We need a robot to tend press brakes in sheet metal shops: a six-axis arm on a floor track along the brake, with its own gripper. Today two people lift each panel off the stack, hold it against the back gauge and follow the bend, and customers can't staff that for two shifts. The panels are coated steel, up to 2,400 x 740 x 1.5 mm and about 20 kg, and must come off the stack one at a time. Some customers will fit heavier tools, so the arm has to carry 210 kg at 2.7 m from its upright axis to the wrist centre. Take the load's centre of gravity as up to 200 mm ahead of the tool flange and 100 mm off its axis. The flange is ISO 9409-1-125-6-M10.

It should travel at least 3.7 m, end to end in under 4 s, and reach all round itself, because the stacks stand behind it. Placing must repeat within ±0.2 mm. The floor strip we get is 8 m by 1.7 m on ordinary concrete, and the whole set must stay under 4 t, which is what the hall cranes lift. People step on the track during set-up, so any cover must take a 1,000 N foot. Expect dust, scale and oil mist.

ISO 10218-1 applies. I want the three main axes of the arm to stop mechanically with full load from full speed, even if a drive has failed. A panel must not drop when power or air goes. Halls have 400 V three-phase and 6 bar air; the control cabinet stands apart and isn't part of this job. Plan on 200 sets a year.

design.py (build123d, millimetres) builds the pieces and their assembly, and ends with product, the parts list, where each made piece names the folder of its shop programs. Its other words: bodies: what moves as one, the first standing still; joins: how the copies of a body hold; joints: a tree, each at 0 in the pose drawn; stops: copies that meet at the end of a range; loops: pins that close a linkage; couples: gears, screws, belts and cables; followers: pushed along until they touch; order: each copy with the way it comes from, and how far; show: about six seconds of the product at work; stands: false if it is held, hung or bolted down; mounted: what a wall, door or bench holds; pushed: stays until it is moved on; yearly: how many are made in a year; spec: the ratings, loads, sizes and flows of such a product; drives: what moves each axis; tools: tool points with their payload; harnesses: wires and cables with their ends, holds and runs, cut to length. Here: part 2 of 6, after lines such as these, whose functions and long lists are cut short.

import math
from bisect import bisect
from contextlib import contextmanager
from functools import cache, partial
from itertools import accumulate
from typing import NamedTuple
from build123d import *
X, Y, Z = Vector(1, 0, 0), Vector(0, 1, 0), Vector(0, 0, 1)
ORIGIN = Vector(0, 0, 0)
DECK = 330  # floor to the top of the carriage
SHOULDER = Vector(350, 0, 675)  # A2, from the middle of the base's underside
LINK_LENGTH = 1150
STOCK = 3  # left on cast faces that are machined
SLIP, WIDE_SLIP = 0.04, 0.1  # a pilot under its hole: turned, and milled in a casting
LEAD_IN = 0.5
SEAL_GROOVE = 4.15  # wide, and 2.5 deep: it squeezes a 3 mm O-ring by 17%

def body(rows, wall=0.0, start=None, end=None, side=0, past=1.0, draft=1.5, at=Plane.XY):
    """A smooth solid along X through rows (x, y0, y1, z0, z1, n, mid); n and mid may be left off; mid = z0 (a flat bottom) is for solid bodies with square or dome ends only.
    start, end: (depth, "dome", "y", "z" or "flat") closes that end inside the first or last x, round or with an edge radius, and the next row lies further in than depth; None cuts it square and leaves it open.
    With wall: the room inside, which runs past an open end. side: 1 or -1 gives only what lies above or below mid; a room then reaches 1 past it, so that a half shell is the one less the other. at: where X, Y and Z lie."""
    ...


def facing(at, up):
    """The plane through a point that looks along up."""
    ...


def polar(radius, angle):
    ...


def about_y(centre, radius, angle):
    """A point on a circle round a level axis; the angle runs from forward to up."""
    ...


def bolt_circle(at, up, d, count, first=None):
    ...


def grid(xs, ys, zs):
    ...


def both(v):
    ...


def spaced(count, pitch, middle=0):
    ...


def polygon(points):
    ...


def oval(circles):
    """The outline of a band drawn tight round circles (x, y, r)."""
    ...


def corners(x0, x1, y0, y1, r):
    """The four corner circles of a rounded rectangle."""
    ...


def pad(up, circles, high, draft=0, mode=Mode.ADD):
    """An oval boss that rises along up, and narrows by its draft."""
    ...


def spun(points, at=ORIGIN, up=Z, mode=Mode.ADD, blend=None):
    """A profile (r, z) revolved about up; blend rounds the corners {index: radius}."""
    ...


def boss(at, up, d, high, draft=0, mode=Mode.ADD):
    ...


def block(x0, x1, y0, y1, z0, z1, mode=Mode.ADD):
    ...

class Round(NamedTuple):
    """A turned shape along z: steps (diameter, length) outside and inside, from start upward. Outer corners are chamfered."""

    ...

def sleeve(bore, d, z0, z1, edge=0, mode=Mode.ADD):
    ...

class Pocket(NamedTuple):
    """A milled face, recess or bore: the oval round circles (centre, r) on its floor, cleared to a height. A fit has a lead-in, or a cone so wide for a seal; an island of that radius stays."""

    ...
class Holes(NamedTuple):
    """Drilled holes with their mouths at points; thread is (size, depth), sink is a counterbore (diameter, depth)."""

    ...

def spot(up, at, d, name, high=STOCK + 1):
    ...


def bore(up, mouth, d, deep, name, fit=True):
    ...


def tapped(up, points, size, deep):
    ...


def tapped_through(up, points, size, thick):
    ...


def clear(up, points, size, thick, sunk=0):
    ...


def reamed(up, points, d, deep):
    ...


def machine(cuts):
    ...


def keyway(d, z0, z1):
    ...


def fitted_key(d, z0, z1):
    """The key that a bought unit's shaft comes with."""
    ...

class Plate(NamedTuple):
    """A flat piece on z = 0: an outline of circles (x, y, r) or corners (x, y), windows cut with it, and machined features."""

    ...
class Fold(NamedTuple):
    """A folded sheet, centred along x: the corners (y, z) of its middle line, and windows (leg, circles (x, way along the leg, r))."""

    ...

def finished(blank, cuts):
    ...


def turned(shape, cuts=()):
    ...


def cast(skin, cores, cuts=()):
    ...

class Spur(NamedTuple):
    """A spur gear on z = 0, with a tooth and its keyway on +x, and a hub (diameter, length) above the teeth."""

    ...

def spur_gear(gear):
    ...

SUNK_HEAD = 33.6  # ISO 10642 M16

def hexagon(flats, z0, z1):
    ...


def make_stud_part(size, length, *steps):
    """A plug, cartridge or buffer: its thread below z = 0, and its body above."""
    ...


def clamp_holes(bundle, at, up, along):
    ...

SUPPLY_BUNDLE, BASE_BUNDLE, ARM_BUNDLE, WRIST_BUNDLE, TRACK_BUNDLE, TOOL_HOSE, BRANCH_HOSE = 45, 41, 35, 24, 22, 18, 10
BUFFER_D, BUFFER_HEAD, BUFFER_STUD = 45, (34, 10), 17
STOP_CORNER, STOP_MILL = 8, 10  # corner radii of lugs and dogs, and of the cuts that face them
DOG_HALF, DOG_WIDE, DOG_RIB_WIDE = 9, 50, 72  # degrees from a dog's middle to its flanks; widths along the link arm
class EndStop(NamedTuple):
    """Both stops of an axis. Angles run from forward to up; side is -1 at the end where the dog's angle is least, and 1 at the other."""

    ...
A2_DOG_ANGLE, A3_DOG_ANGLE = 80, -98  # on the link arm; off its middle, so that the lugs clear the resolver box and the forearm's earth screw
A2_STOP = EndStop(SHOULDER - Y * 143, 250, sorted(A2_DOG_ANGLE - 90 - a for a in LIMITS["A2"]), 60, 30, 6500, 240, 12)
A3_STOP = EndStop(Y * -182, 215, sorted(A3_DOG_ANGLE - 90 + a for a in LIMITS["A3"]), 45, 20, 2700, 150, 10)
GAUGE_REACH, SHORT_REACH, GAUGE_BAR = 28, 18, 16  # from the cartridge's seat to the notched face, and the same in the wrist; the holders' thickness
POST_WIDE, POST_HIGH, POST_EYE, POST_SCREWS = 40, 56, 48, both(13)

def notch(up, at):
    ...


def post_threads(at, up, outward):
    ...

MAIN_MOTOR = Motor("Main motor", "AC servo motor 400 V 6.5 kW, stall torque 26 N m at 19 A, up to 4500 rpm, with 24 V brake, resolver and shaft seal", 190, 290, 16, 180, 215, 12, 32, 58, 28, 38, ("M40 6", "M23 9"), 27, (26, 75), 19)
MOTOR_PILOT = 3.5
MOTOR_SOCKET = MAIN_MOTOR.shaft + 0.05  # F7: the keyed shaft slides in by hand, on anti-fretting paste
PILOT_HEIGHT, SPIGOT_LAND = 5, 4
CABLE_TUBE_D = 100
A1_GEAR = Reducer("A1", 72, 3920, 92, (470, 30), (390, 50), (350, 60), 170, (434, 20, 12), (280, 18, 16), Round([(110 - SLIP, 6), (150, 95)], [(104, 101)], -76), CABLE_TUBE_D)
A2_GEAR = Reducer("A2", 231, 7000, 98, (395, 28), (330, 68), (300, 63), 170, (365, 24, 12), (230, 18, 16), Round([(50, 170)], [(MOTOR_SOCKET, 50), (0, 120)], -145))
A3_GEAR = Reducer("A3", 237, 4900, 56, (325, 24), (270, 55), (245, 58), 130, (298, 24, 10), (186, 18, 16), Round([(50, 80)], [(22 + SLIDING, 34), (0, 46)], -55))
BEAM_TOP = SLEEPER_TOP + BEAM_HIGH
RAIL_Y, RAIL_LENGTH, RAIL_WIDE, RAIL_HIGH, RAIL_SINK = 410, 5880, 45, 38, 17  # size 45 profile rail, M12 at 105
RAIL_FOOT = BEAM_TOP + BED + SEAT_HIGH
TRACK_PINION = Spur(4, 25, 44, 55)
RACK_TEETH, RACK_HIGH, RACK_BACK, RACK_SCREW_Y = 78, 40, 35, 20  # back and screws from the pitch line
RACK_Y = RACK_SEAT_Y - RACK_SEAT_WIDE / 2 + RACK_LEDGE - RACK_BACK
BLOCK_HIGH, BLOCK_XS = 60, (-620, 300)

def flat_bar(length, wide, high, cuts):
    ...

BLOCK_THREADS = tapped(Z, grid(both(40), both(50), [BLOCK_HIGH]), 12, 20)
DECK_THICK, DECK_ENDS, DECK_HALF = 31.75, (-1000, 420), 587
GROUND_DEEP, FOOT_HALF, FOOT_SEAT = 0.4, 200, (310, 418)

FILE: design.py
DECK_UNDER = DECK - DECK_THICK
DRIVE_AT = Vector(-800, RACK_Y - TRACK_PINION.radius, 0)
DRIVE_BOLTS = grid(both(115), (-130, 100), [0])
JACK_AT = Vector(DRIVE_AT.X - 30, -140, 0)
BASE_BOLTS = grid(both(385), both(170), [0]) + grid(both(170), both(385), [0])
BASE_PINS = grid(both(385), [0], [0])
SADDLE_HIGH, SADDLE_TONGUE, SADDLE_STEP = DECK_UNDER + GROUND_DEEP - RAIL_FOOT - BLOCK_HIGH, 28, 72
SADDLE_HALF, SADDLE_REACH = 90, 165
SADDLE_BOLTS = grid(both(60), (95, 142), [0])
STRIKER_SECTION, STRIKER_HIGH, STRIKER_YS = (100, 100), 153, both(28)
STRIKER_XS = DECK_ENDS[0] + STRIKER_SECTION[0] / 2, DECK_ENDS[1] - STRIKER_SECTION[0] / 2
CHAIN_Y, CHAIN_END_X = -760, -840
CHAIN_BRACKET_X, CHAIN_BRACKET_Y = CHAIN_END_X + 10, -555
APRON_YS = spaced(4, 300)


def on_deck(points, shift=ORIGIN):
    return [Vector(p) + shift + Z * DECK_THICK for p in points]


SADDLE_PLACES = [Pos(x, side * RAIL_Y, 0) * Rot(0, 0, 90 - 90 * side) for side in (1, -1) for x in BLOCK_XS]
SADDLE_SCREWS = [(place * Pos(p)).position for place in SADDLE_PLACES for p in SADDLE_BOLTS]
STRIKER_SCREWS = grid(STRIKER_XS, STRIKER_YS, [0])
DECK_CLAMP = Vector(-560, -430, 0)
FOOT_SEATS = [sides for s in (1, -1) for out in [sorted(s * v for v in FOOT_SEAT)] for sides in ((*out, *both(FOOT_HALF + 3)), (*both(FOOT_HALF + 3), *out))]
SADDLE_SEATS = [(x - SADDLE_HALF - 3, x + SADDLE_HALF + 3, *sorted(s * (RAIL_Y + y) for y in (SADDLE_STEP - 3, SADDLE_REACH + 3))) for s in (1, -1) for x in BLOCK_XS]
SKIRT_XS = spaced(5, 320, sum(DECK_ENDS) / 2)
OILER_AT, DECK_EARTH = Vector(-480, RACK_Y, 0), Vector(-270, -500, 0)
CARRIAGE = Plate(
    DECK_THICK,
    corners(*DECK_ENDS, *both(DECK_HALF), 12),
    [[(DRIVE_AT.X, DRIVE_AT.Y, 95)]],
    [
        tapped_through(Z, on_deck(BASE_BOLTS), 24, DECK_THICK),
        reamed(Z, on_deck(BASE_PINS), 20, DECK_THICK + 2),
        clear(Z, on_deck(SADDLE_SCREWS + STRIKER_SCREWS), 16, DECK_THICK)._replace(countersink=SUNK_HEAD + 2.4),
        tapped_through(Z, on_deck(DRIVE_BOLTS, DRIVE_AT), 16, DECK_THICK),
        tapped_through(Z, on_deck(grid(both(20), [0], [0]), JACK_AT), 12, DECK_THICK),
        tapped(Z, on_deck(grid(spaced(2, 80, CHAIN_BRACKET_X), [CHAIN_BRACKET_Y], [0])), 10, 18),
        tapped(Z, on_deck(clamp_holes(TRACK_BUNDLE, DECK_CLAMP, Z, Y)), 6, 16),
        *[tapped(X * side, grid([x], APRON_YS, [DECK_THICK / 2]), 6, 16) for side, x in zip((-1, 1), DECK_ENDS)],
        *[tapped(Y * side, grid(SKIRT_XS, [side * DECK_HALF], [DECK_THICK / 2]), 8, 20) for side in (-1, 1)],
        tapped_through(Z, on_deck([OILER_AT]), 14, DECK_THICK),
        tapped(Z, on_deck([DECK_EARTH]), 8, 17),
    ],
)
SKIRT = Plate(12.7, corners(*DECK_ENDS, 105, DECK - 1, 4), cuts=[clear(Z, grid(SKIRT_XS, [DECK - DECK_THICK / 2], [12.7]), 8, 12.7)])
WIPER = Plate(6, corners(-480, 480, -22.7, 15, 3), [[(y, 0, 3.3)] for y in APRON_YS])
# The saddle reaches from the skirt's side under the rail cover to the block
SADDLE = Plate(
    SADDLE_HIGH,
    corners(*both(SADDLE_HALF), -65, SADDLE_REACH, 6),
    cuts=[
        Pocket(Z, [((x, y, SADDLE_TONGUE), r) for x, y, r in corners(-115, 115, -90, SADDLE_STEP, 12)], SADDLE_HIGH - SADDLE_TONGUE, "step"),
        clear(Z, [Vector(p.X, p.Y, SADDLE_TONGUE) for p in BLOCK_THREADS.points], 12, SADDLE_TONGUE, 13),
        tapped(Z, [p + Z * SADDLE_HIGH for p in SADDLE_BOLTS], 16, 29),
    ],
)
JACK_SECTION, JACK_LENGTH = (40, 30), 150
STRIKER_CUTS = [tapped(Z, grid([0], STRIKER_YS, [STRIKER_HIGH]), 16, 30)]
JACK_SCREWS = grid(both(55), [-JACK_SECTION[0] / 2], [11])
JACK_CUTS = [clear(Z, grid(both(20), [0], [JACK_SECTION[1]]), 12, JACK_SECTION[1]), tapped_through(-Y, JACK_SCREWS, 12, JACK_SECTION[0])]
GEARBOX_NOSE, GEARBOX_HIGH, GEARBOX_CIRCLE = 110, 100, 136
DRIVE_PLATE = Plate(
    19.05,
    corners(-145, 145, -190, 130, 15),
    [[(0, 0, GEARBOX_NOSE / 2 - 2)]],
    [
        clear(Z, bolt_circle(Z * 19.05, Z, GEARBOX_CIRCLE, 8), 10, 19.05),
        bore(Z, Z * 19.05, GEARBOX_NOSE, 19.5, "gearbox pilot"),
        *[Pocket(Z, [(p + Vector(0, s, -0.45), 8.75) for s in both(5)], 19.5, "slot") for p in DRIVE_BOLTS],
    ],
)
GEARBOX_Z = DECK + DRIVE_PLATE.thick
PINION_Z = BEAM_TOP + 1
END_WASHER = Plate(6.35, [(0, 0, 33)], [[(0, 0, 6.75)]])


def make_carriage():
    with BuildPart() as part:
        add(CARRIAGE.blank())
        for seats, z in ((FOOT_SEATS, DECK_THICK - GROUND_DEEP), (SADDLE_SEATS, 0)):
            for sides in seats:
                block(*sides, z, z + GROUND_DEEP, Mode.SUBTRACT)
        machine(CARRIAGE.cuts)
    return part.part


def make_skirt():
    return finished(SKIRT.blank(), SKIRT.cuts)


def make_rack_oiler():
    """A cartridge on the deck, with a tube that ends just over the rack's teeth."""
    tube = DECK - BEAM_TOP - RACK_HIGH - 2
    return turned(Round([(8, tube - 12), (14, 12), (22, 8), (50, 60)], start=-tube))


def make_wiper():
    return WIPER.blank()


def make_saddle():
    return finished(SADDLE.blank(), SADDLE.cuts)


def make_striker():
    return flat_bar(*STRIKER_SECTION, STRIKER_HIGH, STRIKER_CUTS)


def make_jack_block():
    return flat_bar(JACK_LENGTH, *JACK_SECTION, JACK_CUTS)


def make_drive_plate():
    return finished(DRIVE_PLATE.blank(), DRIVE_PLATE.cuts)


def make_track_pinion():
    return spur_gear(TRACK_PINION)


def make_end_washer():
    return END_WASHER.blank()


GEARBOX_THREADS = [tapped(-Z, bolt_circle(ORIGIN, Z, GEARBOX_CIRCLE, 8), 10, 20), tapped_through(Z, MAIN_MOTOR.holes(Z * GEARBOX_HIGH, Z), 12, 24)]
GEARBOX_TIP = PINION_Z + 0.5 - GEARBOX_Z
GEARBOX_END_THREAD = tapped(-Z, [Z * GEARBOX_TIP], 12, 28)


def make_gearbox_case():
    with BuildPart() as part:
        Round([(GEARBOX_NOSE - WIDE_SLIP, 115), (160, GEARBOX_HIGH - 20)], start=-115, edge=1).turn()
        extrude(Plane.XY.offset(GEARBOX_HIGH - 24) * oval(corners(*both(95), *both(95), 19)), 24, dir=Z)
        sleeve(0, 70.1, -115, GEARBOX_HIGH, mode=Mode.SUBTRACT)
        sleeve(0, 90.1, 29.9, 45.1, mode=Mode.SUBTRACT)
        machine([bore(Z, Z * GEARBOX_HIGH, MAIN_MOTOR.pilot, 5, "motor pilot"), *GEARBOX_THREADS])
    return part.part


def make_gearbox_output():
    seat = TRACK_PINION.wide - 0.5
    with BuildPart() as part:
        Round([(TRACK_PINION.bore, seat), (70, 29.9 - GEARBOX_TIP - seat)], start=GEARBOX_TIP).turn()
        fitted_key(TRACK_PINION.bore, GEARBOX_TIP + 2, GEARBOX_TIP + 42)
        machine([GEARBOX_END_THREAD])
    return part.part


def make_gearbox_input():
    with BuildPart() as part:
        Round([(90, 15), (70, 45)], [(0, 10), (MOTOR_SOCKET, 50)], 30).turn()
        keyway(MAIN_MOTOR.shaft, 40, 90)
    return part.part


CHAIN_WIDE, CHAIN_HIGH, CHAIN_LINK, CHAIN_RADIUS = 170, 64, 67, 115
TROUGH_SHEET, TROUGH_LENGTH = 3.04, 1900
TROUGH_XS = spaced(3, TROUGH_LENGTH, -2200)
CHAIN_LOW = TROUGH_SHEET + CHAIN_HIGH / 2
CHAIN_RUN, CHAIN_TOP = CHAIN_LOW + 2 * CHAIN_RADIUS, 470
CHAIN_SLOPE = [(-1740, CHAIN_RUN), (-1640, 273), (-1540, 297), (-1120, 438), (-1020, 462), (-920, CHAIN_TOP)]  # three links at its foot bend backward, up to their stops
# The upper run carries itself: at the right limit it spans 3.05 m, with 2.6 kg of cables a metre.
CHAIN_DIVIDER = Vector(-1780, 0, CHAIN_RUN)
CHAIN_FIXED_X, CHAIN_BEND_X = -2200, -3330
CHAIN_LINES = [(CHAIN_BEND_X, CHAIN_LOW), (CHAIN_FIXED_X, CHAIN_LOW)], [(CHAIN_BEND_X, CHAIN_RUN), *CHAIN_SLOPE, (CHAIN_END_X, CHAIN_TOP)]
TROUGH_STUDS = grid([CHAIN_FIXED_X - 25 - TROUGH_XS[1]], both(55), [TROUGH_SHEET])
STUD_FLANGE = 1.5
TROUGH_ANCHORS = grid(spaced(4, 580), both(103), [0])
TROUGH = Fold(
    TROUGH_SHEET,
    [(-125, 100), (-125, TROUGH_SHEET / 2), (125, TROUGH_SHEET / 2), (125, 100)],
    TROUGH_LENGTH,
    [(1, [(p.X, p.Y + 125, 5.5)]) for p in TROUGH_ANCHORS],
)
WELD_PLATE = Plate(9.53, corners(-18, 18, -42, 42, 4), cuts=[tapped_through(Z, clamp_holes(SUPPLY_BUNDLE, Z * 9.53, Z, X), 6, 9.53)])
SHELF_SHEET = 6.35
SHELF_TOP = CHAIN_TOP - CHAIN_HIGH / 2 - DECK
SHELF_CLAMP = Vector(35, CHAIN_Y, SHELF_TOP)
CHAIN_SCREWS = grid([-35], spaced(2, 110, CHAIN_Y), [SHELF_TOP])
CHAIN_BRACKET = Fold(
    SHELF_SHEET,
    [(CHAIN_Y - 95, SHELF_TOP - SHELF_SHEET / 2), (-635, SHELF_TOP - SHELF_SHEET / 2), (-595, SHELF_SHEET / 2), (-525, SHELF_SHEET / 2)],
    130,
    [(2, [(x, CHAIN_BRACKET_Y + 595, 5.5)]) for x in both(40)],
    [tapped_through(Z, CHAIN_SCREWS + clamp_holes(SUPPLY_BUNDLE, SHELF_CLAMP, Z, X), 6, SHELF_SHEET)],
    bend=1.4,
)


def make_trough():
    return TROUGH.blank()


def make_trough_anchor():
    with BuildPart() as part:
        Round([(10, TROUGH_SHEET), (20, 2)], edge=0).turn()
        hexagon(15, TROUGH_SHEET + 2, TROUGH_SHEET + 9)
    return part.part


def make_weld_plate():
    return finished(WELD_PLATE.blank(), WELD_PLATE.cuts)


def make_chain_bracket():
    return finished(CHAIN_BRACKET.blank(), CHAIN_BRACKET.cuts)


def chain_band(high):
    """The chain's side view at that height of link."""
    middle = CHAIN_LOW + CHAIN_RADIUS
    with BuildSketch(Plane.XZ, mode=Mode.PRIVATE) as sketch:
        with Locations((CHAIN_BEND_X, middle)):
            Circle(CHAIN_RADIUS + high / 2)
            Circle(CHAIN_RADIUS - high / 2, mode=Mode.SUBTRACT)
            Rectangle(500, 1000, align=(Align.MIN, Align.CENTER), mode=Mode.SUBTRACT)
        for line in CHAIN_LINES:
            add(polygon([(x, z - high / 2) for x, z in line] + [(x, z + high / 2) for x, z in line[::-1]]))
    return sketch.sketch


def make_energy_chain(keep):
    """Closed links, drawn as two runs: one rests in the trough, one goes with the carriage"""
    stretches = [(a, b, x) for line in CHAIN_LINES for a, b in zip(line, line[1:]) for x in range(CHAIN_BEND_X, line[-1][0] - 55, CHAIN_LINK) if a[0] <= x < b[0]]
    seams = [Pos(x, 0, a[1] + (b[1] - a[1]) * (x - a[0]) / (b[0] - a[0])) for a, b, x in stretches]
    seams += [Pos(CHAIN_BEND_X, 0, CHAIN_LOW + CHAIN_RADIUS) * Rot(0, -a, 0) * Pos(0, 0, CHAIN_RADIUS) for a in range(36, 180, 36)]
    with BuildPart() as part:
        extrude(chain_band(CHAIN_HIGH), CHAIN_WIDE / 2, both=True)
        extrude(chain_band(CHAIN_HIGH - 12), CHAIN_WIDE / 2 - 12, both=True, mode=Mode.SUBTRACT)
        with BuildSketch(*(Plane(seam * Plane.YZ.location) for seam in seams)):
            Rectangle(CHAIN_WIDE + 4, CHAIN_HIGH + 4)
            Rectangle(CHAIN_WIDE - 5, CHAIN_HIGH - 5, mode=Mode.SUBTRACT)
        extrude(amount=2, both=True, mode=Mode.SUBTRACT)
        block(*spaced(2, 16, CHAIN_DIVIDER.X), *both(CHAIN_WIDE / 2 - 8), *spaced(2, CHAIN_HIGH - 8, CHAIN_RUN))
        boss(CHAIN_DIVIDER - X * 8, X, SUPPLY_BUNDLE, 16, mode=Mode.SUBTRACT)
        for *_, (end, z) in CHAIN_LINES:
            block(end - 50, end, *both(CHAIN_WIDE / 2 - 12), z, z + CHAIN_HIGH, Mode.SUBTRACT)
        machine([clear(Z, [p + Vector(CHAIN_BRACKET_X, -CHAIN_Y, DECK + 6) for p in CHAIN_SCREWS], 6, 6), clear(Z, [p + Vector(TROUGH_XS[1], 0, 6) for p in TROUGH_STUDS], 8, 6)])
        machine([bore(-Z, p + X * TROUGH_XS[1], 18, STUD_FLANGE + 0.5, "relief", False) for p in TROUGH_STUDS])
        split(bisect_by=Plane.XY.offset(TROUGH_SHEET + CHAIN_HIGH + (1.5 if keep == Keep.TOP else 1)), keep=keep)
    return part.part


# ---------------------------------------------------------------- Base

RING_FACE = 265  # the carousel's underside
BASE_TOP = RING_FACE - A1_GEAR.output[1]
BASE_CEILING, BASE_ROOF, FOOT_THICK, BASE_SQUARE = 170, 158, 28, 830
BOX_FACE, BOX_HALF, BOX_HOLE_Z, BOX_TOP = -395, 115, 115, 300
BOX_SCREWS = grid(both(75), (75, 165), [0])
BASE_WINDOW = corners(-78, 78, 88, 150, 20)  # one in each of the four corner faces
A1_GAUGE_ANGLE, RING_D = -27, 486
A1_GAUGE_OUT = Vector(polar(1, A1_GAUGE_ANGLE))
BASE_GAUGE = A1_GAUGE_OUT * (RING_D / 2 + GAUGE_REACH - GAUGE_BAR / 2) + Z * 232
A1_DRAIN = Vector(*polar(107, 45), BASE_TOP)  # in the reducer's underside, reached through a window of the base
A1_DRAIN_PORT = tapped(Z, [(A1_DRAIN.X, -A1_DRAIN.Y, A1_GEAR.output[1])], 18, 16)._replace(deep=A1_GEAR.output[1] + A1_GEAR.spigot[1])
# A1's trailing stop: a dog under the reducer's flange drags a ring round the base's neck, until the ring's block meets a crush damper.
# The dog's two heavy spring pins pass 122 kN to the flange, of the 171 that they bear; its screws only keep it on them.
A1_STOP, DOG_LEAD = 187, 29  # where the damper is touched, and how far the block runs ahead of the dog
DRAG_SWING = A1_STOP - 180 + DOG_LEAD
NECK_D, DRAG_Z, DRAG_THICK, DRAG_TONGUE = 384, 187, 19.05, (70, 322)
DRAG_BORE = NECK_D + 2
DRAG_BLOCK, DRAG_BLOCK_Y, DRAG_NOSE = (104, 50, 50), 260, (30, 15)  # its nose passes under the reducer's screws
DRAG_BLOCK_CUTS = [Pocket(Z, [((x, y, DRAG_NOSE[1]), r) for x, y, r in corners(-66, DRAG_NOSE[0] - DRAG_BLOCK[0] / 2, -40, 40, 12)], DRAG_BLOCK[2] - DRAG_NOSE[1], "step")]
DAMPER_R, DAMPER_Z, DAMPER_LENGTH, DAMPER_HEAD = 280, 233, 140, (36, 15)
DAMPER_LEAN = 9  # the block stands square to the damper half way through its stroke
DAMPER_FOOT = DAMPER_LENGTH + (DRAG_BLOCK[1] / 2 - polar(DAMPER_R - DAMPER_HEAD[0] / 2 + LEAD_IN, DAMPER_LEAN)[1]) / polar(1, DAMPER_LEAN)[0]
DAMPER_LUG, DAMPER_LUG_TOP = [(10, 297), (10, 245), (70, 230)], DAMPER_Z + 28
DOG_THICK, DOG_GRIP, DOG_DOWEL = 27, 15, 16
DOG_SCREWS = sorted(A1_GEAR.case_holes(ORIGIN, Z), key=lambda p: p.X)[:2]
DOG_DOWELS = [Vector(polar(220, 180 + a)) for a in both(18)]
DOG_DOWEL_HOLES = reamed(Z, [p + Z * A1_GEAR.flange[1] for p in DOG_DOWELS], DOG_DOWEL, A1_GEAR.flange[1] + 2)
A1_DOG = Plate(
    DOG_THICK,
    [(*tuple((Rot(0, 0, -side * DOG_LEAD) * Pos(-r, -side * (DRAG_BLOCK[1] / 2 + 4))).position)[:2], 4) for side in (1, -1) for r in (202, 242)] + [(*polar(228, 180 + a), 20) for a in both(8)],
    cuts=[
        Pocket(Z, [(Z * -0.5, 205.5)], DOG_THICK + 0.5, "hollow"),
        *[Pocket(Z, [(p + Vector(x, 0, DOG_GRIP), 10) for x in (0, 14)], DOG_THICK - DOG_GRIP, "screw seat") for p in DOG_SCREWS],
        clear(Z, [p + Z * DOG_THICK for p in DOG_SCREWS], 12, DOG_THICK),
        reamed(Z, [p + Z * DOG_THICK for p in DOG_DOWELS], DOG_DOWEL, DOG_THICK + 1.5),
    ],
)
BASE_EARTH = Vector(-224, -388, FOOT_THICK)


def by_damper(side, behind=0, r=DAMPER_R, z=DAMPER_Z):
    """A point so far behind the foot of a damper."""
    return (Rot(0, 0, side * (DRAG_SWING + DAMPER_LEAN)) * Pos(-side * (DAMPER_FOOT + behind), r, z)).position


DAMPER_SEATS = [(by_damper(side), by_damper(side, -1) - by_damper(side)) for side in both(1)]


def octagon(flats, corner, z, radius=30):
    h = flats / 2
    with BuildSketch(Plane.XY.offset(z), mode=Mode.PRIVATE) as sketch:
        Polygon((h, corner - h), (h, h - corner), (h - corner, h), (corner - h, h), (-h, h - corner), (-h, corner - h), (corner - h, -h), (h - corner, -h), align=None)
        fillet(sketch.vertices(), radius)
    return sketch.sketch.face()


def pilot_core(gear, face, up, thick):
    """The cored hole in a hub that bears on a reducer: the pilot with its stock, a rib, and a recess behind it."""
    r = gear.pilot / 2 - STOCK
    spun([(0, 45), (r - 1, 45), (r, -12), (r - 9, -12), (r - 9, 7 - thick), (r, 7 - thick), (r + 1, -thick - 15), (0, -thick - 15)], face, up)


@cache
def base_skin():
    with BuildPart() as part:
        loft([octagon(BASE_SQUARE, 170, -STOCK), octagon(BASE_SQUARE - 3, 170, FOOT_THICK + 2)], ruled=True)
        loft([octagon(716, 145, 20, 60), octagon(590, 150, 160, 60), octagon(554, 145, 178, 60), octagon(490, 135, DRAG_Z - 3, 60)], ruled=True)
        boss(Z * 180, Z, NECK_D + 32, BASE_TOP + STOCK - 180, 5)
        pad(Z, [((x, y, 20), r) for x, y, r in corners(*both(BOX_HALF + 7), BOX_FACE - 10, -252, 14)], BOX_TOP - 20, 1.5)
        block(*both(BOX_HALF + 20), BOX_FACE - 12, BOX_FACE, FOOT_THICK + 2, BOX_TOP, Mode.SUBTRACT)
        pad(Z, [(p - Z * 55, 11.5) for p in post_threads(BASE_GAUGE, Z, A1_GAUGE_OUT).points], 55 + STOCK, 1.5)
        for side in both(1):
            pad(Z, [(by_damper(side, *at, 85), 17.5) for at in DAMPER_LUG], DAMPER_LUG_TOP - 85, 1.5)
    return part.part


@cache
def base_cores():
    with BuildPart() as room:
        loft([octagon(650, 140, -40, 50), octagon(654, 140, -STOCK, 50), octagon(650, 140, 45, 50), octagon(558, 142, 148, 50), octagon(510, 136, BASE_ROOF, 50)], ruled=True)
        boss(Z * 150, Z, 360, BASE_CEILING - STOCK - 150, 45)
        pilot_core(A1_GEAR, Z * BASE_TOP, Z, BASE_TOP - BASE_CEILING)
        for turn in both(45):
            extrude(Rot(0, 0, turn) * (Plane.XZ * oval(BASE_WINDOW)), 385, both=True)
        pad(Z, [((x, y, 30), r) for x, y, r in corners(*both(BOX_HALF - 18), BOX_FACE + 28, -264, 14)], BOX_TOP - 48, 1.5)
        boss((0, -200, BOX_HOLE_Z), -Y, 110, 230)
    return [room.part]


BASE_CUTS = [
    Pocket(-Z, [((x, y, -GROUND_DEEP), r) for x, y, r in corners(*both(BASE_SQUARE / 2 + 20), *both(BASE_SQUARE / 2 + 20), 40)], STOCK + 1, "underside"),
    *[Pocket(-Z, [((p.X * x, p.Y * y, 0.5), r) for x, y, r in corners(*2 * (FOOT_HALF, BASE_SQUARE / 2 + 20), 10)], 1.5, "relief between the feet") for p in grid(both(1), both(1), [0])],
    spot(-Z, Z * BASE_CEILING, 320, "screw seats"),
    spot(Z, Z * BASE_TOP, NECK_D + 36, "reducer face"),
    spot(Z, Z * DRAG_Z, NECK_D + 36, "drag ring seat", BASE_TOP - DRAG_Z)._replace(island=NECK_D / 2),
    *[Pocket(Z, [(by_damper(side, -10, r, DAMPER_Z - 28), 10) for r in (228, 316)], DAMPER_LUG_TOP - DAMPER_Z + 29, "damper seat") for side in both(1)],
    *[tapped(up, [at], 12, 19) for at, up in DAMPER_SEATS],
    Pocket(Z, [(BASE_EARTH - Y * way, 11) for way in (0, 30)], 3, "earth seat"),
    tapped(Z, [BASE_EARTH], 8, 17),
    bore(Z, A1_DRAIN, 34, BASE_TOP - BASE_CEILING + 1, "way to the drain plug", False),
    bore(Z, Z * BASE_TOP, A1_GEAR.pilot, PILOT_HEIGHT + 1, "reducer pilot"),
    clear(Z, A1_GEAR.output_holes(Z * BASE_TOP, Z), 16, BASE_TOP - BASE_CEILING),
    spot(Z, BASE_GAUGE, 54, "gauge seat"),
    post_threads(BASE_GAUGE, Z, A1_GAUGE_OUT),
    *[spot(Z, p + Z * FOOT_THICK, 46, "bolt seat", 2) for p in BASE_BOLTS],
    clear(Z, [p + Z * FOOT_THICK for p in BASE_BOLTS], 24, FOOT_THICK + 1),
    reamed(Z, [p + Z * (FOOT_THICK + 2) for p in BASE_PINS], 20, FOOT_THICK + 4),
    tapped(-Y, [(p.X, BOX_FACE, p.Y) for p in BOX_SCREWS], 8, 18),
]


def make_base():
    return cast(base_skin(), base_cores(), BASE_CUTS)


GLIDE_MAT = Plate(3, [(0, 0, 300)])  # the harness slides on it


def make_glide_mat():
    return GLIDE_MAT.blank()


def make_drag_ring():
    with BuildPart() as part:
        with BuildSketch() as sketch:
            Circle(RING_D / 2)
            Rectangle(*DRAG_TONGUE, align=(Align.CENTER, Align.MIN))
            fillet([v for v in sketch.vertices() if v.Y > DRAG_BORE / 2], 8)
            Circle(DRAG_BORE / 2, mode=Mode.SUBTRACT)
        extrude(amount=DRAG_THICK)
    return part.part


def make_drag_block():
    return flat_bar(*DRAG_BLOCK, DRAG_BLOCK_CUTS)


def make_a1_dog():
    return finished(A1_DOG.blank(), A1_DOG.cuts)


# The connector box: a hood of roof and sloping front, a back and two sides welded in, and a screwed panel.
BOX_SHEET, GUIDE_BORE = 3.04, 56
BOX_LINE = [(-590, 36), (-555, BOX_TOP), (BOX_FACE, BOX_TOP)]
BOX_FRONT = Fold(BOX_SHEET, BOX_LINE, 0).leg(0).offset(BOX_SHEET / 2)
PANEL_STUDS = grid(both(100), (20, 130, 240), [0])
BOX_HOOD = Fold(BOX_SHEET, BOX_LINE, 2 * (BOX_HALF - BOX_SHEET), [(0, corners(-88, 88, 24, 232, 10))])
BOX_BACK = Plate(BOX_SHEET, corners(*both(BOX_HALF - BOX_SHEET), 36, BOX_TOP - BOX_SHEET / 2, 2), [[(0, BOX_HOLE_Z, GUIDE_BORE / 2)], *[[(p.X, p.Y, 4.5)] for p in BOX_SCREWS]])
BOX_SIDE = Plate(BOX_SHEET, [(-589, 38, 4), (-554, 299, 4), (BOX_FACE - 4, 299, 4), (BOX_FACE - 4, 38.5, 4)])
PANEL_SOCKETS = {"main": (-42, 95, 40), "wrist": (42, 95, 40), "data": (-42, 175, 24), "air": (42, 175, 20)}  # x, y and hole
CONNECTOR_PANEL = Plate(BOX_SHEET, corners(-110, 110, 8, 252, 8), [[(p.X, p.Y, 3)] for p in PANEL_STUDS] + [[(x, y, d / 2 + 0.2)] for x, y, d in PANEL_SOCKETS.values()])
SOCKET_FRONT, SOCKET_REAR = 24, 20
# The box is the star point of the protective earth: the wire from the cabinet, and the one to each piece named here, has a welded stud of its own
ARM_EARTH, PANEL_EARTH = Vector(-BOX_HALF, -530, 90), Vector(0, 214, 0)
OUTER_EARTHS = {"base": Vector(-BOX_HALF, -440, 150), "carriage": Vector(-BOX_HALF, -485, 180)}
INNER_EARTHS = dict(zip(("carousel", "link arm", "forearm", "panel"), grid(both(BOX_HALF - BOX_SHEET), [-450], (200, 240))))


def make_box_hood():
    return BOX_HOOD.blank()


def make_box_back():
    return BOX_BACK.blank()


def make_box_side():
    return BOX_SIDE.blank()


def make_connector_panel():
    return CONNECTOR_PANEL.blank()

def make_panel_socket(d):
    return make_stud_part(d, SOCKET_REAR, (d + 10, 4), (d, SOCKET_FRONT - 4))


# ---------------------------------------------------------------- Carousel

GEAR_ROOM_TOP, CAROUSEL_FLOOR = 372, 396
CENTRE_GEAR_Z = RING_FACE - A1_GEAR.input.start - 6
CENTRE_GEAR_CIRCLE = 130
CENTRE_GEAR = Spur(2.5, 99, 24, 110, cuts=[clear(Z, bolt_circle(Z * 24, Z, CENTRE_GEAR_CIRCLE, 6), 8, 24)])
CENTRE_GEAR_THREADS = tapped(-Z, bolt_circle(Z * (RING_FACE - CENTRE_GEAR_Z), Z, CENTRE_GEAR_CIRCLE, 6), 8, 20)
A1_PINION = Spur(2.5, 33, 26, MAIN_MOTOR.shaft, (54, 16))
A1_MOTOR_TURN = -2 * 360 / CENTRE_GEAR.teeth  # two teeth to the left of straight behind A1
A1_MOTOR_AT = Vector(*polar(CENTRE_GEAR.radius + A1_PINION.radius, 180 + A1_MOTOR_TURN), CAROUSEL_FLOOR)
TUBE_FOOT = BASE_TOP - PILOT_HEIGHT
TUBE_LAND = 15
TUBE_SHANK = [(CABLE_TUBE_D - SLIP, TUBE_LAND), (CABLE_TUBE_D - 5, SEAL_GROOVE), (CABLE_TUBE_D - SLIP, CAROUSEL_FLOOR - 1 - TUBE_FOOT - TUBE_LAND - SEAL_GROOVE)]
CABLE_TUBE = Round([(130, 6), *TUBE_SHANK], [(88, CAROUSEL_FLOOR + 5 - TUBE_FOOT)], -6, 1.5)
CABLE_TUBE_CUTS = [clear(-Z, bolt_circle(Z * -6, Z, 116, 4), 6, 6)]
CABLE_TUBE_THREADS = tapped(Z, bolt_circle(Z * (RING_FACE - TUBE_FOOT), Z, 116, 4), 6, 14)

CHEEK, CHEEK_WALL = -117, 14
RING_FLAT = -239  # the casting lies on this flat while its motor face is milled
A2_FACE = SHOULDER + Y * (CHEEK - STOCK)
A2_MOTOR_AT = SHOULDER + Y * 35
TAIL, TAIL_D, TAIL_LEFT = Vector(-470, 0, 630), 136, 125
BALANCER_Y, EYE_WIDE, PIN_SPACER, PIN_GRIP, PIN_D = -225, 28, 11, 70, 40
TAIL_FACE = TAIL + Y * (BALANCER_Y + EYE_WIDE / 2 + PIN_SPACER)
# The circles round A2's lugs: behind the buffer's foot, outside its axis, radius
A2_LUG = [*[(STOP_CORNER - STOCK, out, STOP_CORNER + 2) for out in both(17)], (65, -19, 27)]
A2_LUG_ROOT = -100
A2_PLINTH = [(12, -8, 40), (62, -26, 40)]  # it ties the front lug to the shoulder
A2_LUG_BACKING = [(-10, -18, 38), (62, -30, 38)]  # it fills the room behind the rear lug
A1_NOTCH_OUT, A2_GAUGE_OUT = Vector(polar(1, A1_GAUGE_ANGLE - 90)), about_y(ORIGIN, 1, -80)
A2_GAUGE_R = 212
CAROUSEL_GAUGE = A2_FACE + A2_GAUGE_OUT * A2_GAUGE_R
A1_OIL_PLUG, A1_FILLER = Vector(-70, 246, 350), Vector(35, 90, CAROUSEL_FLOOR)  # the oil level, and the filler and vent
# A2's filler and vent lies over the motor. Its room is filled by measure to three quarters, 65 over the axis, which covers input shaft and seal
A2_DRAIN, A2_FILLER = about_y(SHOULDER - Y * 30, 149, 252), about_y(A2_MOTOR_AT, 112, 90)
SKIRT_CLAMP = Vector(68, -205, 438)
CAROUSEL_EARTH = SKIRT_CLAMP + X * 50
TRUNK_WINDOW = Vector(SKIRT_CLAMP.X, CHEEK, 496)
RDC_AT = Vector(15, CHEEK - STOCK, 622)  # middle of the resolver box's rim
RDC_PLANE = facing(RDC_AT, Y)
RDC_WINDOW, RDC_WALL = corners(-54, 54, -42, 42, 12), CHEEK_WALL + STOCK
RDC_SCREWS = grid(both(68), both(56), [0])
RDC_PLUGS = {f"J{k + 1}": at for k, at in enumerate([(x, y) for y in (28, -28) for x in (-42, -14, 14, 42)][:7])}

UPRIGHT = Plane(ORIGIN, x_dir=Z, z_dir=X)
# height, half width, rear, front, fullness, widest line
CAROUSEL_ROWS = [
    (335, 240, -240, 240, 2, 0),
    (365, 243, -268, 268, 2, 0),
    (400, 248, -312, 335, 2.1, 10),
    (450, 252, -366, 440, 2.3, 40),
    (520, 250, -432, 530, 2.5, 90),
    (600, 243, -480, 578, 2.6, 150),
    (660, 234, -485, 590, 2.7, 200),
    (700, 226, -400, 590, 2.7, 240),
    (722, 220, -180, 586, 2.7, 270),
    (755, 210, 0, 577, 2.7, 310),
    (805, 194, 100, 553, 2.8, 335),
    (860, 165, 180, 505, 3, 345),
    (890, 138, 232, 462, 3, 350),
    (908, 112, 282, 416, 3, 350),
    (915, 84, 320, 380, 3, 350),
]
CAROUSEL_ROOM_ROWS = [
    (CAROUSEL_FLOOR - 4, 232, -280, 296, 2.1, 8),
    (450, 237, -344, 412, 2.3, 40),
    (520, 235, -410, 508, 2.5, 90),
    (600, 228, -462, 561, 2.6, 150),
    (655, 219, -466, 574, 2.7, 200),
    (686, 213, -390, 575, 2.7, 235),
    (707, 208, -175, 573, 2.7, 262),
    (742, 198, 8, 565, 2.7, 305),
    (796, 180, 112, 541, 2.8, 335),
    (850, 151, 192, 494, 3, 345),
    (878, 124, 242, 452, 3, 350),
    (896, 96, 292, 406, 3, 350),
]
WELL = [(-330, -55, 45), (-330, 60, 45), (50, -55, 45), (35, 100, 60), (-190, 104, 62)]  # the opening over the A1 motor
SIDE_WINDOW = [(-125, 618, 14), (-385, 615, 14), (-225, 540, 28)]
MOTOR_WINDOW = [(SHOULDER.X, SHOULDER.Z, 152), (275, 615, 112)]


def a2_lug(side, circles, y, more=0):
    return [(A2_STOP.by_buffer(side, y, behind, out), r + more) for behind, out, r in circles]


def carousel_loft(rows):
    return body([(z, -half, half, *rest) for z, half, *rest in rows], draft=0, at=UPRIGHT)


@cache
def carousel_skin():
    with BuildPart() as part:
        add(carousel_loft(CAROUSEL_ROWS))
        extrude(Plane.YZ * oval([(CHEEK - 30, 430, 30), (CHEEK - 30, 1000, 30), (-400, 1000, 30), (-400, 382, 30)]), 700, both=True, mode=Mode.SUBTRACT)
        boss(Z * (RING_FACE - STOCK), Z, RING_D, 83)
        block(-300, 300, -300, RING_FLAT, 200, 450, Mode.SUBTRACT)
        spun([(0, -STOCK), (224, -STOCK), (228, 120), (0, 120)], A2_FACE, Y)
        pad(-Y, a2_lug(-1, A2_PLINTH, 0), -CHEEK, 1.5)
        pad(Y, a2_lug(-1, A2_PLINTH, 0), 30, 35)
        for side in both(1):
            pad(-Y, a2_lug(side, A2_LUG, A2_LUG_ROOT), A2_LUG_ROOT - A2_STOP.lug_top + STOCK, 1.5)
        spun([(0, TAIL_FACE.Y - STOCK), (42, TAIL_FACE.Y - STOCK), (TAIL_D / 2 - 4, -160), (TAIL_D / 2, 0), (TAIL_D / 2 - 3, TAIL_LEFT), (0, TAIL_LEFT)], TAIL, Y, blend={2: 30, 4: 12})
        pad(-Y, [(RDC_PLANE.from_local_coords((x, y, 10)), r) for x, y, r in corners(-80, 80, -68, 68, 12)], 10 + STOCK, 3)
        boss(A1_OIL_PLUG - Y * 50, Y, 50, 50, 5)
        pad(-Y, [((SKIRT_CLAMP.X + x, -100, z), r) for x, z, r in corners(-42, 64, 372, SKIRT_CLAMP.Z + 5, 8)], 122, 1.5)
    return part.part


@cache
def carousel_cores():
    with BuildPart() as room:
        add(carousel_loft(CAROUSEL_ROOM_ROWS))
        block(-600, 700, -400, CHEEK + CHEEK_WALL, 300, 1000, Mode.SUBTRACT)
        boss(SHOULDER + Vector(35, -30, 30), -Y, 496, 100, mode=Mode.SUBTRACT)
        pad(Y, a2_lug(1, A2_LUG_BACKING, CHEEK), 55, 2, Mode.SUBTRACT)
        boss(A2_MOTOR_AT + Y * STOCK, -Y, 256, 80, -5, Mode.SUBTRACT)
        boss(TAIL - Y * 200, Y, TAIL_D - 16, 400, mode=Mode.SUBTRACT)
        pad(Z, [((x, y, 380), r) for x, y, r in corners(-300, 66, -78, 116, 20)], CAROUSEL_FLOOR + STOCK - 380, mode=Mode.SUBTRACT)
        pad(Z, [((x, y, CAROUSEL_FLOOR + STOCK), r) for x, y, r in corners(-263, -200, -85, 120, 21)], 40)
        boss(A1_MOTOR_AT - Z * 60, Z, 96, 70)
        pad(Z, [((x, y, 640), r) for x, y, r in WELL], 190)
        pad(Y, [((x, 60, z), r + 3) for x, z, r in SIDE_WINDOW], 220, 2)
        pad(Y, [((x, 70, z), r + 4) for x, z, r in MOTOR_WINDOW], 220, 2)
        r, top = A1_GEAR.spigot[0] / 2 - STOCK, GEAR_ROOM_TOP
        spun([(0, RING_FACE - 50), (r, RING_FACE - 50), (r, 320), (221, 332), (221, top), (51, top), (51, 377), (58, 377), (58, 420), (0, 420)], blend={3: 8, 4: 12})
        pad(Z, [((SKIRT_CLAMP.X, y, top - 20), 26) for y in (-140, -176)], 69, 3)
        r, deep = A2_GEAR.spigot[0] / 2 - STOCK, A2_GEAR.spigot[1] + 4
        spun([(0, -60), (r - 2, -60), (r, -STOCK), (r - 2, deep), (88, deep), (80, 120), (26, 120), (26, 126), (31, 126), (31, 170), (0, 170)], A2_FACE, Y, blend={5: 10})
    with BuildPart() as tail_room:
        floor = TAIL_FACE.Y + PIN_GRIP + STOCK
        spun([(0, TAIL_FACE.Y - 40), (15, TAIL_FACE.Y - 40), (17.5, floor), (41, floor), (46, TAIL_LEFT), (43, TAIL_LEFT + 120), (0, TAIL_LEFT + 120)], TAIL, Y)
    return [room.part, tail_room.part]


def motor_seat(m, at, up, deep):
    return [bore(up, at, m.pilot, MOTOR_PILOT + 1, "motor pilot"), tapped(up, m.holes(at, up), m.screw, deep)]


AXIS_CLAMP_TURN, AXIS_CLAMP_SPAN = 120, 156
AXIS_CLAMP_SCREWS = bolt_circle(ORIGIN, Z, AXIS_CLAMP_SPAN, 2, AXIS_CLAMP_TURN)
# The coil driver hangs from the carousel's floor down through the cable tube, and its foot carries the inner end of the harness coil round.
# So the harness in the tube turns as a whole, and A1 only bends the coil
DRIVER_SHEET, DRIVER_BAR, DRIVER_BAR_X, DRIVER_LOW = 6.35, (12, 35), 30, 15
DRIVER_LENGTH = CAROUSEL_FLOOR - DRIVER_LOW - DRIVER_SHEET
DRIVER_SCREWS = grid([0], both(11), [0])
COIL_CLAMP, COIL_WAY = Vector(120, 0, DRIVER_SHEET), Vector(polar(1, 100))
COIL_SCREWS = clamp_holes(BASE_BUNDLE, COIL_CLAMP, Z, COIL_WAY)
DRIVER_FLANGE = Plate(
    DRIVER_SHEET,
    [*[(0, y, 12) for y in both(AXIS_CLAMP_SPAN / 2)], *[(DRIVER_BAR_X + 4, y, 10) for y in both(18)], (-15, 0, 42)],
    [[(-12, 0, 35.5)], *[[(0, y, 3.3)] for y in both(AXIS_CLAMP_SPAN / 2)]],
)
DRIVER_BAR_CUTS = [tapped(-Z, DRIVER_SCREWS, 6, 16)]
DRIVER_FOOT = Plate(
    DRIVER_SHEET,
    [*[(DRIVER_BAR_X, p.Y, 10) for p in DRIVER_SCREWS], (COIL_SCREWS[0].X, COIL_SCREWS[0].Y, 14)],
    [[(DRIVER_BAR_X, p.Y, 3.3)] for p in DRIVER_SCREWS],
    [tapped_through(Z, COIL_SCREWS, 6, DRIVER_SHEET)],
)
CAROUSEL_CUTS = [
    spot(-Z, Z * RING_FACE, RING_D + 10, "A1 face"),
    *[bore(-Z, at, 34, 30, "notch", False) for at in bolt_circle(Z * RING_FACE, Z, RING_D + 16, 20, 0)],
    *A1_GEAR.seat(Z * RING_FACE, -Z),
    Pocket(Z, [((x, y, CAROUSEL_FLOOR), r) for x, y, r in corners(-260, 70, -82, 117, 19)], STOCK, "floor"),
    *motor_seat(MAIN_MOTOR, A1_MOTOR_AT, Z, 17),
    bore(Z, Z * CAROUSEL_FLOOR, 120, 13, "tube seal seat"),
    tapped(Z, [p + Z * CAROUSEL_FLOOR for p in AXIS_CLAMP_SCREWS], 6, 13),
    Pocket(Z, [((SKIRT_CLAMP.X + x, SKIRT_CLAMP.Y + y, SKIRT_CLAMP.Z), r) for x, y, r in corners(-55, 77, -30, 20, 12)], 6, "clamp seat"),
    tapped(Z, [*clamp_holes(ARM_BUNDLE, SKIRT_CLAMP, Z, Y), CAROUSEL_EARTH], 6, 16),
    spot(-Y, A2_FACE, 452, "A2 face"),
    *[Pocket(-Y, a2_lug(side, A2_LUG, A2_STOP.lug_top, 2), STOCK + 1, "lug top") for side in both(1)],
    *A2_GEAR.seat(A2_FACE, -Y),
    *A2_STOP.seat_cuts,
    post_threads(CAROUSEL_GAUGE, -Y, A2_GAUGE_OUT),
    notch(A1_NOTCH_OUT, A1_NOTCH_OUT * (RING_D / 2) + Z * (BASE_GAUGE.Z + POST_EYE)),
    tapped_through(Z, [A1_FILLER], 18, CAROUSEL_FLOOR - GEAR_ROOM_TOP),
    Pocket(-Y, [(RDC_PLANE.from_local_coords((x, y, 0)), r) for x, y, r in corners(-85, 85, -73, 73, 12)], STOCK + 1, "resolver box seat"),
    tapped(-Y, [RDC_PLANE.from_local_coords(p) for p in RDC_SCREWS], 5, 11),
    Pocket(-Y, [(RDC_PLANE.from_local_coords((x, y, RDC_WALL + 1)), r) for x, y, r in RDC_WINDOW], RDC_WALL + 1, "plug window"),
    bore(-Y, TRUNK_WINDOW, 76, CHEEK_WALL + 1, "harness window", False),
    spot(-Y, TAIL_FACE, 100, "tail face"),
    bore(-Y, TAIL_FACE, PIN_D, PIN_GRIP + STOCK + 1, "pin bore"),
    spot(Y, A2_MOTOR_AT, 262, "A2 motor face"),
    *motor_seat(MAIN_MOTOR, A2_MOTOR_AT, Y, 24),
    bore(Y, A2_MOTOR_AT - Y * (MOTOR_PILOT + 1), 68, 17.5, "input seal seat"),
    spot(Y, TAIL_FACE + Y * PIN_GRIP, 56, "washer seat"),
    tapped(Y, [A1_OIL_PLUG], 18, 16)._replace(deep=75),
    tapped_through(Y, [A2_DRAIN], 18, 20),
    tapped(Y, [A2_FILLER], 18, 16)._replace(deep=A2_FILLER.Y - A2_FACE.Y - A2_GEAR.spigot[1]),
]


def make_carousel():
    return cast(carousel_skin(), carousel_cores(), CAROUSEL_CUTS)


def make_centre_gear():
    return spur_gear(CENTRE_GEAR)


def make_a1_pinion():
    return spur_gear(A1_PINION)


def make_cable_tube():
    return turned(CABLE_TUBE, CABLE_TUBE_CUTS)


def make_driver_flange():
    return DRIVER_FLANGE.blank()


def make_driver_bar():
    return flat_bar(*DRIVER_BAR, DRIVER_LENGTH, DRIVER_BAR_CUTS)


def make_driver_foot():
    return finished(DRIVER_FOOT.blank(), DRIVER_FOOT.cuts)


def make_axis_clamp():
    """A flange clamp that holds the harness on A1; its two halves are drawn as one"""
    with BuildPart() as part:
        extrude(oval([(p.X, p.Y, r) for points, r in ((AXIS_CLAMP_SCREWS, 12), (bolt_circle(ORIGIN, Z, 40, 2, AXIS_CLAMP_TURN - 90), 18)) for p in points]), 10, dir=Z)
        sleeve(0, BASE_BUNDLE + 16, 0, 20)
        sleeve(0, BASE_BUNDLE, 0, 20, mode=Mode.SUBTRACT)
        machine([clear(Z, [p + Z * 10 for p in AXIS_CLAMP_SCREWS], 6, 10)])
    return part.part


# The resolver box lies with its rim on the carousel's right cheek; the converter board faces the cheek
RDC_DEEP, RDC_FLOOR, RDC_POST = 47, 10, 6
BOARD_SIZE, BOARD_THICK = (120, 92), 1.6
BOARD_SCREWS = grid(both(55), both(41), [0]) + grid([0], both(41), [0])
EXCITERS, GAP_PAD = [(x, 15.5) for x in (29, 47)], 13  # a soft pad under each of the two resolver exciters takes its heat to the box
RDC_OUTLINE, RDC_ROOM = corners(-76, 76, -64, 64, 10), corners(-66, 66, -52, 52, 12)
RESOLVER_BOX_CUTS = [
    Pocket(-Z, [((x, y, 0), r + 4) for x, y, r in RDC_OUTLINE], STOCK + 1, "back"),
    Pocket(Z, [((x, y, RDC_DEEP), r + 4) for x, y, r in RDC_OUTLINE], STOCK + 1, "rim"),
    Pocket(Z, [((x, y, RDC_FLOOR), r - 2) for x, y, r in RDC_ROOM], STOCK + 1, "floor"),
    clear(Z, [p + Z * RDC_DEEP for p in RDC_SCREWS], 5, RDC_DEEP),
    tapped(Z, [p + Z * RDC_FLOOR for p in BOARD_SCREWS], 3, 5.5),
]


@cache
def resolver_box_skin():
    with BuildPart() as part:
        pad(Z, [((x, y, -STOCK), r) for x, y, r in RDC_OUTLINE], RDC_DEEP + 2 * STOCK, -1.5)
        fillet(part.edges().group_by(Axis.Z)[0], 8)
    return part.part


@cache
def resolver_box_cores():
    with BuildPart() as room:
        pad(Z, [((x, y, RDC_FLOOR + STOCK), r - 1) for x, y, r in RDC_ROOM], RDC_DEEP + 10, -1.5)
    return [room.part]


def make_resolver_box():
    return cast(resolver_box_skin(), resolver_box_cores(), RESOLVER_BOX_CUTS)


def make_converter_board():
    return Plate(BOARD_THICK, [(sx * BOARD_SIZE[0] / 2, sy * BOARD_SIZE[1] / 2) for sx, sy in ((-1, -1), (1, -1), (1, 1), (-1, 1))], [[(p.X, p.Y, 1.6)] for p in BOARD_SCREWS]).blank()


def make_gap_pad():
    """It is drawn as the board squeezes it."""
    with BuildPart() as part:
        block(*both(GAP_PAD / 2), *both(GAP_PAD / 2), 0, RDC_POST)
    return part.part


def make_cable_entry():
    """It pulls out into the carousel's well and frees the board's plugs; the slits to its holes are left off"""
    with BuildPart() as part:
        extrude(oval(RDC_WINDOW), RDC_WALL, dir=Z)
        for z, lip in ((-2, 1), (RDC_WALL, 4)):
            extrude(Plane.XY.offset(z) * oval([(x, y, r + lip) for x, y, r in RDC_WINDOW]), 2, dir=Z)
        machine([Holes(Z, [(*p, RDC_WALL + 2) for p in RDC_PLUGS.values()], 7, RDC_WALL + 4)])
    return part.part


# ---------------------------------------------------------------- Link arm

LINK_PARTING, LINK_WALL = -275, 15
ELBOW = Z * LINK_LENGTH
A3_FACE = Y * -155  # on the forearm
LINK_HUBS = [(A2_GEAR, Y * (A2_FACE.Y - A2_GEAR.output[1]), 336, 312), (A3_GEAR, ELBOW + A3_FACE - Y * A3_GEAR.output[1], 276, 244)]  # reducer, face, hub, opening
HUB_THICK = 35
LUG = about_y(Y * (BALANCER_Y - EYE_WIDE / 2 - PIN_SPACER), 232, 180)
LUG_BACKING = 220  # so far round the balancer's pin, the wall is filled up to the hub's opening
# along the arm, rear, front, outer side, inner side
LINK_ROWS = [
    (-200, -196, 200, -326, -206),
    (10, -196, 200, -336, -194),
    (210, -170, 196, -344, -178),
    (400, -136, 166, -346, -156),
    (700, -114, 136, -346, -192),
    (950, -124, 138, -344, -218),
    (1140, -158, 158, -338, -224),
    (1310, -158, 158, -328, -230),
]
A3_GAUGE_OUT, A3_GAUGE_R, BLADE_D = about_y(ORIGIN, 1, 17.5), 182, 20
LINK_NOTCHES = [(out, face - Y * POST_EYE + out * (r + GAUGE_BAR / 2 - GAUGE_REACH)) for face, out, r in ((Y * A2_FACE.Y, A2_GAUGE_OUT, A2_GAUGE_R), (ELBOW + A3_FACE, A3_GAUGE_OUT, A3_GAUGE_R))]


class Dog(NamedTuple):
    """It stands on the link arm's inner wall and meets a buffer with either flank. A rib behind that wall takes its moment to both sides."""

    stop: EndStop
    axis: Vector
    angle: float
    root: float
    rib: tuple  # its rear and its front end, and its face in the room

    @property
    def tip(self):
        return self.stop.centre.Y + BUFFER_HEAD[0] / 2 + 1

    def middle(self, y):
        return about_y(self.axis + Y * y, self.stop.radius, self.angle)

    def by_flank(self, side, y, ahead, out):
        """A point so far ahead of a flank, and outside the buffers' circle."""
        flank = self.angle + side * DOG_HALF
        return about_y(self.axis + Y * y, self.stop.radius + out, flank) + about_y(ORIGIN, ahead, flank + side * 90)

    def circles(self, y, more):
        return [(self.by_flank(side, y, STOCK - STOP_CORNER, out), STOP_CORNER + more) for side in both(1) for out in both(DOG_WIDE / 2 - STOP_CORNER)]

    @property
    def cuts(self):
        floor = self.stop.lug_top
        flanks = [[(self.by_flank(side, floor, STOP_MILL, out), STOP_MILL) for out in both(DOG_WIDE / 2 + STOCK)] for side in both(1)]
        return [Pocket(Y, self.circles(self.tip, 4), STOCK + 1, "dog tip"), *[Pocket(Y, circles, self.tip - floor, "dog flank") for circles in flanks]]


LINK_DOGS = [Dog(A2_STOP, ORIGIN, A2_DOG_ANGLE, -195, (-150, 180, -215)), Dog(A3_STOP, ELBOW, A3_DOG_ANGLE, -230, (-120, 135, -255))]


def link_loft(wall=0):
    return body([(*row, (4, 3), LINK_PARTING) for row in LINK_ROWS], wall, start=(200, "z"), end=(160, "z"), at=Plane(ORIGIN, x_dir=Z, z_dir=Y))


@cache
def link_skin():
    with BuildPart() as part:
        add(link_loft())
        for _, face, hub, _ in LINK_HUBS:
            boss(face + Y * STOCK, -Y, hub, face.Y + STOCK - LINK_PARTING - 8, -6)
        lug = [((LUG.X, LINK_PARTING, LUG.Z), 52), *[((-135, LINK_PARTING, z), 80) for z in both(47)]]
        pad(Y, lug, LUG.Y + STOCK - LINK_PARTING, 4)
        pad(-Y, lug, LINK_PARTING - LUG.Y + PIN_GRIP + STOCK, 4)
        for dog in LINK_DOGS:
            pad(Y, dog.circles(dog.root, 2), dog.tip + STOCK - dog.root, 1.5)
        for out, at in LINK_NOTCHES:
            boss(at - out * (BLADE_D / 2) + Y * 5, -Y, BLADE_D, at.Y + 4 - LINK_PARTING, -1.5)
        for _, face, _, opening in LINK_HUBS:
            for at in guide_screws(face, opening):
                boss(at + Y * 50, -Y, 44, 50 + STOCK, 6)
        boss(LINK_EARTH + Y * 50, -Y, 36, 50 + STOCK, 6)
    return part.part


GUIDE_Y = -350
LINK_EARTH = Vector(-90, GUIDE_Y, 165)
SLIDE_BORE = 49  # the harness turns freely in the guide on A3, so its whole length from A2 shares the twist: 60 degrees a metre each way


def guide_screws(face, opening):
    """Two bosses beside each opening carry the harness guide"""
    toward = -1 if face.Z else 1
    return grid(both(26), [GUIDE_Y], [face.Z + toward * 185])


@cache
def link_cores():
    with BuildPart() as room:
        add(link_loft(LINK_WALL))
        for _, face, hub, _ in LINK_HUBS:
            boss(face, -Y, hub - 10, HUB_THICK + STOCK + 2, 4, Mode.SUBTRACT)
        boss(LUG + Y * PIN_GRIP, -Y, LUG_BACKING, 2 * PIN_GRIP + LINK_WALL, mode=Mode.SUBTRACT)
        for dog in LINK_DOGS:
            *ends, face = dog.rib
            pad(Y, [((x, face, dog.middle(face).Z), DOG_RIB_WIDE / 2) for x in ends], dog.tip - face, -10, Mode.SUBTRACT)
        for gear, face, _, opening in LINK_HUBS:
            floor, widest = HUB_THICK + STOCK, face.Y - LINK_PARTING
            spun([(0, floor), (opening / 2 - 6, floor), (opening / 2, widest), (opening / 2 - 3, widest + 130), (0, widest + 130)], face, -Y)
            pilot_core(gear, face, Y, HUB_THICK)
    return [room.part]


LINK_CUTS = [
    *[
        cut
        for gear, face, hub, opening in LINK_HUBS
        for cut in (
            spot(Y, face, hub + 4, f"{gear.axis} face"),
            bore(Y, face, gear.pilot, PILOT_HEIGHT + 1, f"{gear.axis} pilot"),
            clear(Y, gear.output_holes(face, Y), 16, HUB_THICK + STOCK),
            spot(-Y, face - Y * HUB_THICK, gear.output_bolts[0] + 26, "screw seats"),
            Pocket(-Y, [(at, 34) for at in guide_screws(face, opening)] + [((0, GUIDE_Y, face.Z), 50)], 12, "guide seat"),
            tapped(-Y, guide_screws(face, opening), 8, 15),
        )
    ],
    spot(Y, LUG, 124, "eye room", 50),
    bore(Y, LUG, PIN_D, PIN_GRIP + STOCK + 1, "pin bore"),
    spot(-Y, LUG - Y * PIN_GRIP, 60, "pin seat"),
    *[cut for dog in LINK_DOGS for cut in dog.cuts],
    *[notch(out, at) for out, at in LINK_NOTCHES],
    spot(-Y, LINK_EARTH, 32, "earth seat"),
    tapped(-Y, [LINK_EARTH], 6, 13),
]
HARNESS_GUIDE = Plate(4.76, [(0, 0, 44), (-26, 185, 16), (26, 185, 16)], [[(0, 0, GUIDE_BORE / 2)], [(-26, 185, 4.5)], [(26, 185, 4.5)]])


def make_link_arm():
    return cast(link_skin(), link_cores(), LINK_CUTS)


def make_harness_guide():
    return HARNESS_GUIDE.blank()


def make_guide_bush(bore, sheet):
    """A rubber bush with a groove for the guide; its slit is left off"""
    return turned(Round([(GUIDE_BORE + 6, 8), (GUIDE_BORE, sheet), (GUIDE_BORE + 6, 8)], [(bore, 16 + sheet)], -8, 2))


# ---------------------------------------------------------------- Balancer
# Its frame stands on the rear pivot, with z toward the rod's eye. Oil on the rod's side of the piston pulls the link arm up.
# Its dead centre is at A2 = -93. Over the stroke of 257 the gas goes from 90 to 146 bar: 19 to 31 kN, and 6.9 kN m with the link arm level.
# With A2's forward buffer crushed, the piston is still 40 from the gland and clear of the ports; with the rear one, the link arm stays off the accumulators.

CYLINDER_BORE, ROD_D = 63, 36
BARREL_START, BARREL_END = 72, 497
MANIFOLD_Z, PORT_Z = 268, 456
MANIFOLD_LENGTH = BARREL_END - MANIFOLD_Z
# The manifold is a jacket round the barrel. Its bore is stepped, so that its rear seat passes clear over the front O-ring.
REAR_BORE, FRONT_BORE, REAR_BORE_DEEP, FRONT_BORE_DEEP, MANIFOLD_CONE = 84, 80, 20, 33, 1.5
REAR_LAND, GALLERY_LENGTH = 7, 184  # between the seats, the oil passes round the barrel from its ports to both accumulators
MANIFOLD_SEAT = [(REAR_BORE - SLIP, REAR_LAND), (REAR_BORE - 5, SEAL_GROOVE), (REAR_BORE - SLIP, REAR_LAND), (FRONT_BORE - SLIP, GALLERY_LENGTH), (FRONT_BORE - 5, SEAL_GROOVE)]
BORE_ENDS = BARREL_START + 21, BARREL_END - 21.2
BARREL = Round(
    [(90, MANIFOLD_Z - BARREL_START), *MANIFOLD_SEAT, (FRONT_BORE - SLIP, MANIFOLD_LENGTH - 0.2 - sum(length for _, length in MANIFOLD_SEAT))],
    [(68, 16), (68.5, 5), (CYLINDER_BORE, BORE_ENDS[1] - BORE_ENDS[0]), (68.5, 5), (68, 16)],
    BARREL_START,
    cones=[(z, CYLINDER_BORE, 65) for z in BORE_ENDS],
)
BARREL_CUTS = [Holes(X * s, [(s * REAR_BORE / 2, 0, PORT_Z)], 8, 13) for s in (1, -1)]
GLAND_NOSE = 7
PLUG_SEAL = [(CYLINDER_BORE - SLIP, 12), (58, SEAL_GROOVE), (CYLINDER_BORE - SLIP, GLAND_NOSE - SEAL_GROOVE)]
ROD_THREAD = 24
ROD_END = [(24, ROD_THREAD), (19, 6)]
CYLINDER_FOOT = Round([*ROD_END, (90, 10), (64, 4), (68, 10)], start=BARREL_START - ROD_THREAD - 16)
CYLINDER_FOOT_CUTS = [Holes(Z, [(20, 0, CYLINDER_FOOT.end)], 8, 19), Holes(X, [(45, 0, BARREL_START - 5)], 5, 23)]  # the room behind the piston breathes downward
# Piston and gland run on guide bands and touch no metal. Grooves (diameter, width) to ISO 10766, ISO 5597 and ISO 6195
PISTON_LAND, PISTON_BAND, PISTON_CUP = CYLINDER_BORE - 0.4, (60, 9.7), (53, 8)
GLAND_LAND, ROD_BAND, ROD_CUP, ROD_WIPER = ROD_D + 0.4, (39, 9.7), (44, 6.3), (44, 5)
GLAND_BORE = [(GLAND_LAND, 5), ROD_BAND, (GLAND_LAND, 6), ROD_CUP, (GLAND_LAND, 5), ROD_BAND, (GLAND_LAND, 4.3), ROD_WIPER, (GLAND_LAND, 3)]
GLAND = Round([*PLUG_SEAL[::-1], (68, 10), (64, 4), (96, 21)], GLAND_BORE, BARREL_END - 33)
GLAND_CUTS = [Holes(Z, bolt_circle(Z * GLAND.end, Z, 72, 4), 8, 6)]
EYE_NECK, ROD_LENGTH = 62, 390
# An O-ring on the rod's plain spigot keeps the oil from the piston's thread.
SPIGOT_D, SPIGOT_LENGTH = 28, 14
SPIGOT_GROOVE = (SPIGOT_D - 5, SEAL_GROOVE)
ROD_SPIGOT = [(SPIGOT_D - SLIP, 5), SPIGOT_GROOVE, (SPIGOT_D - SLIP, SPIGOT_LENGTH - 5 - SEAL_GROOVE)]
PISTON_ROD = Round([*ROD_END, *ROD_SPIGOT, (ROD_D, ROD_LENGTH), *ROD_END[::-1]], start=-ROD_THREAD - 6 - SPIGOT_LENGTH, cones=[(ROD_LENGTH, ROD_D, ROD_D - 4)])
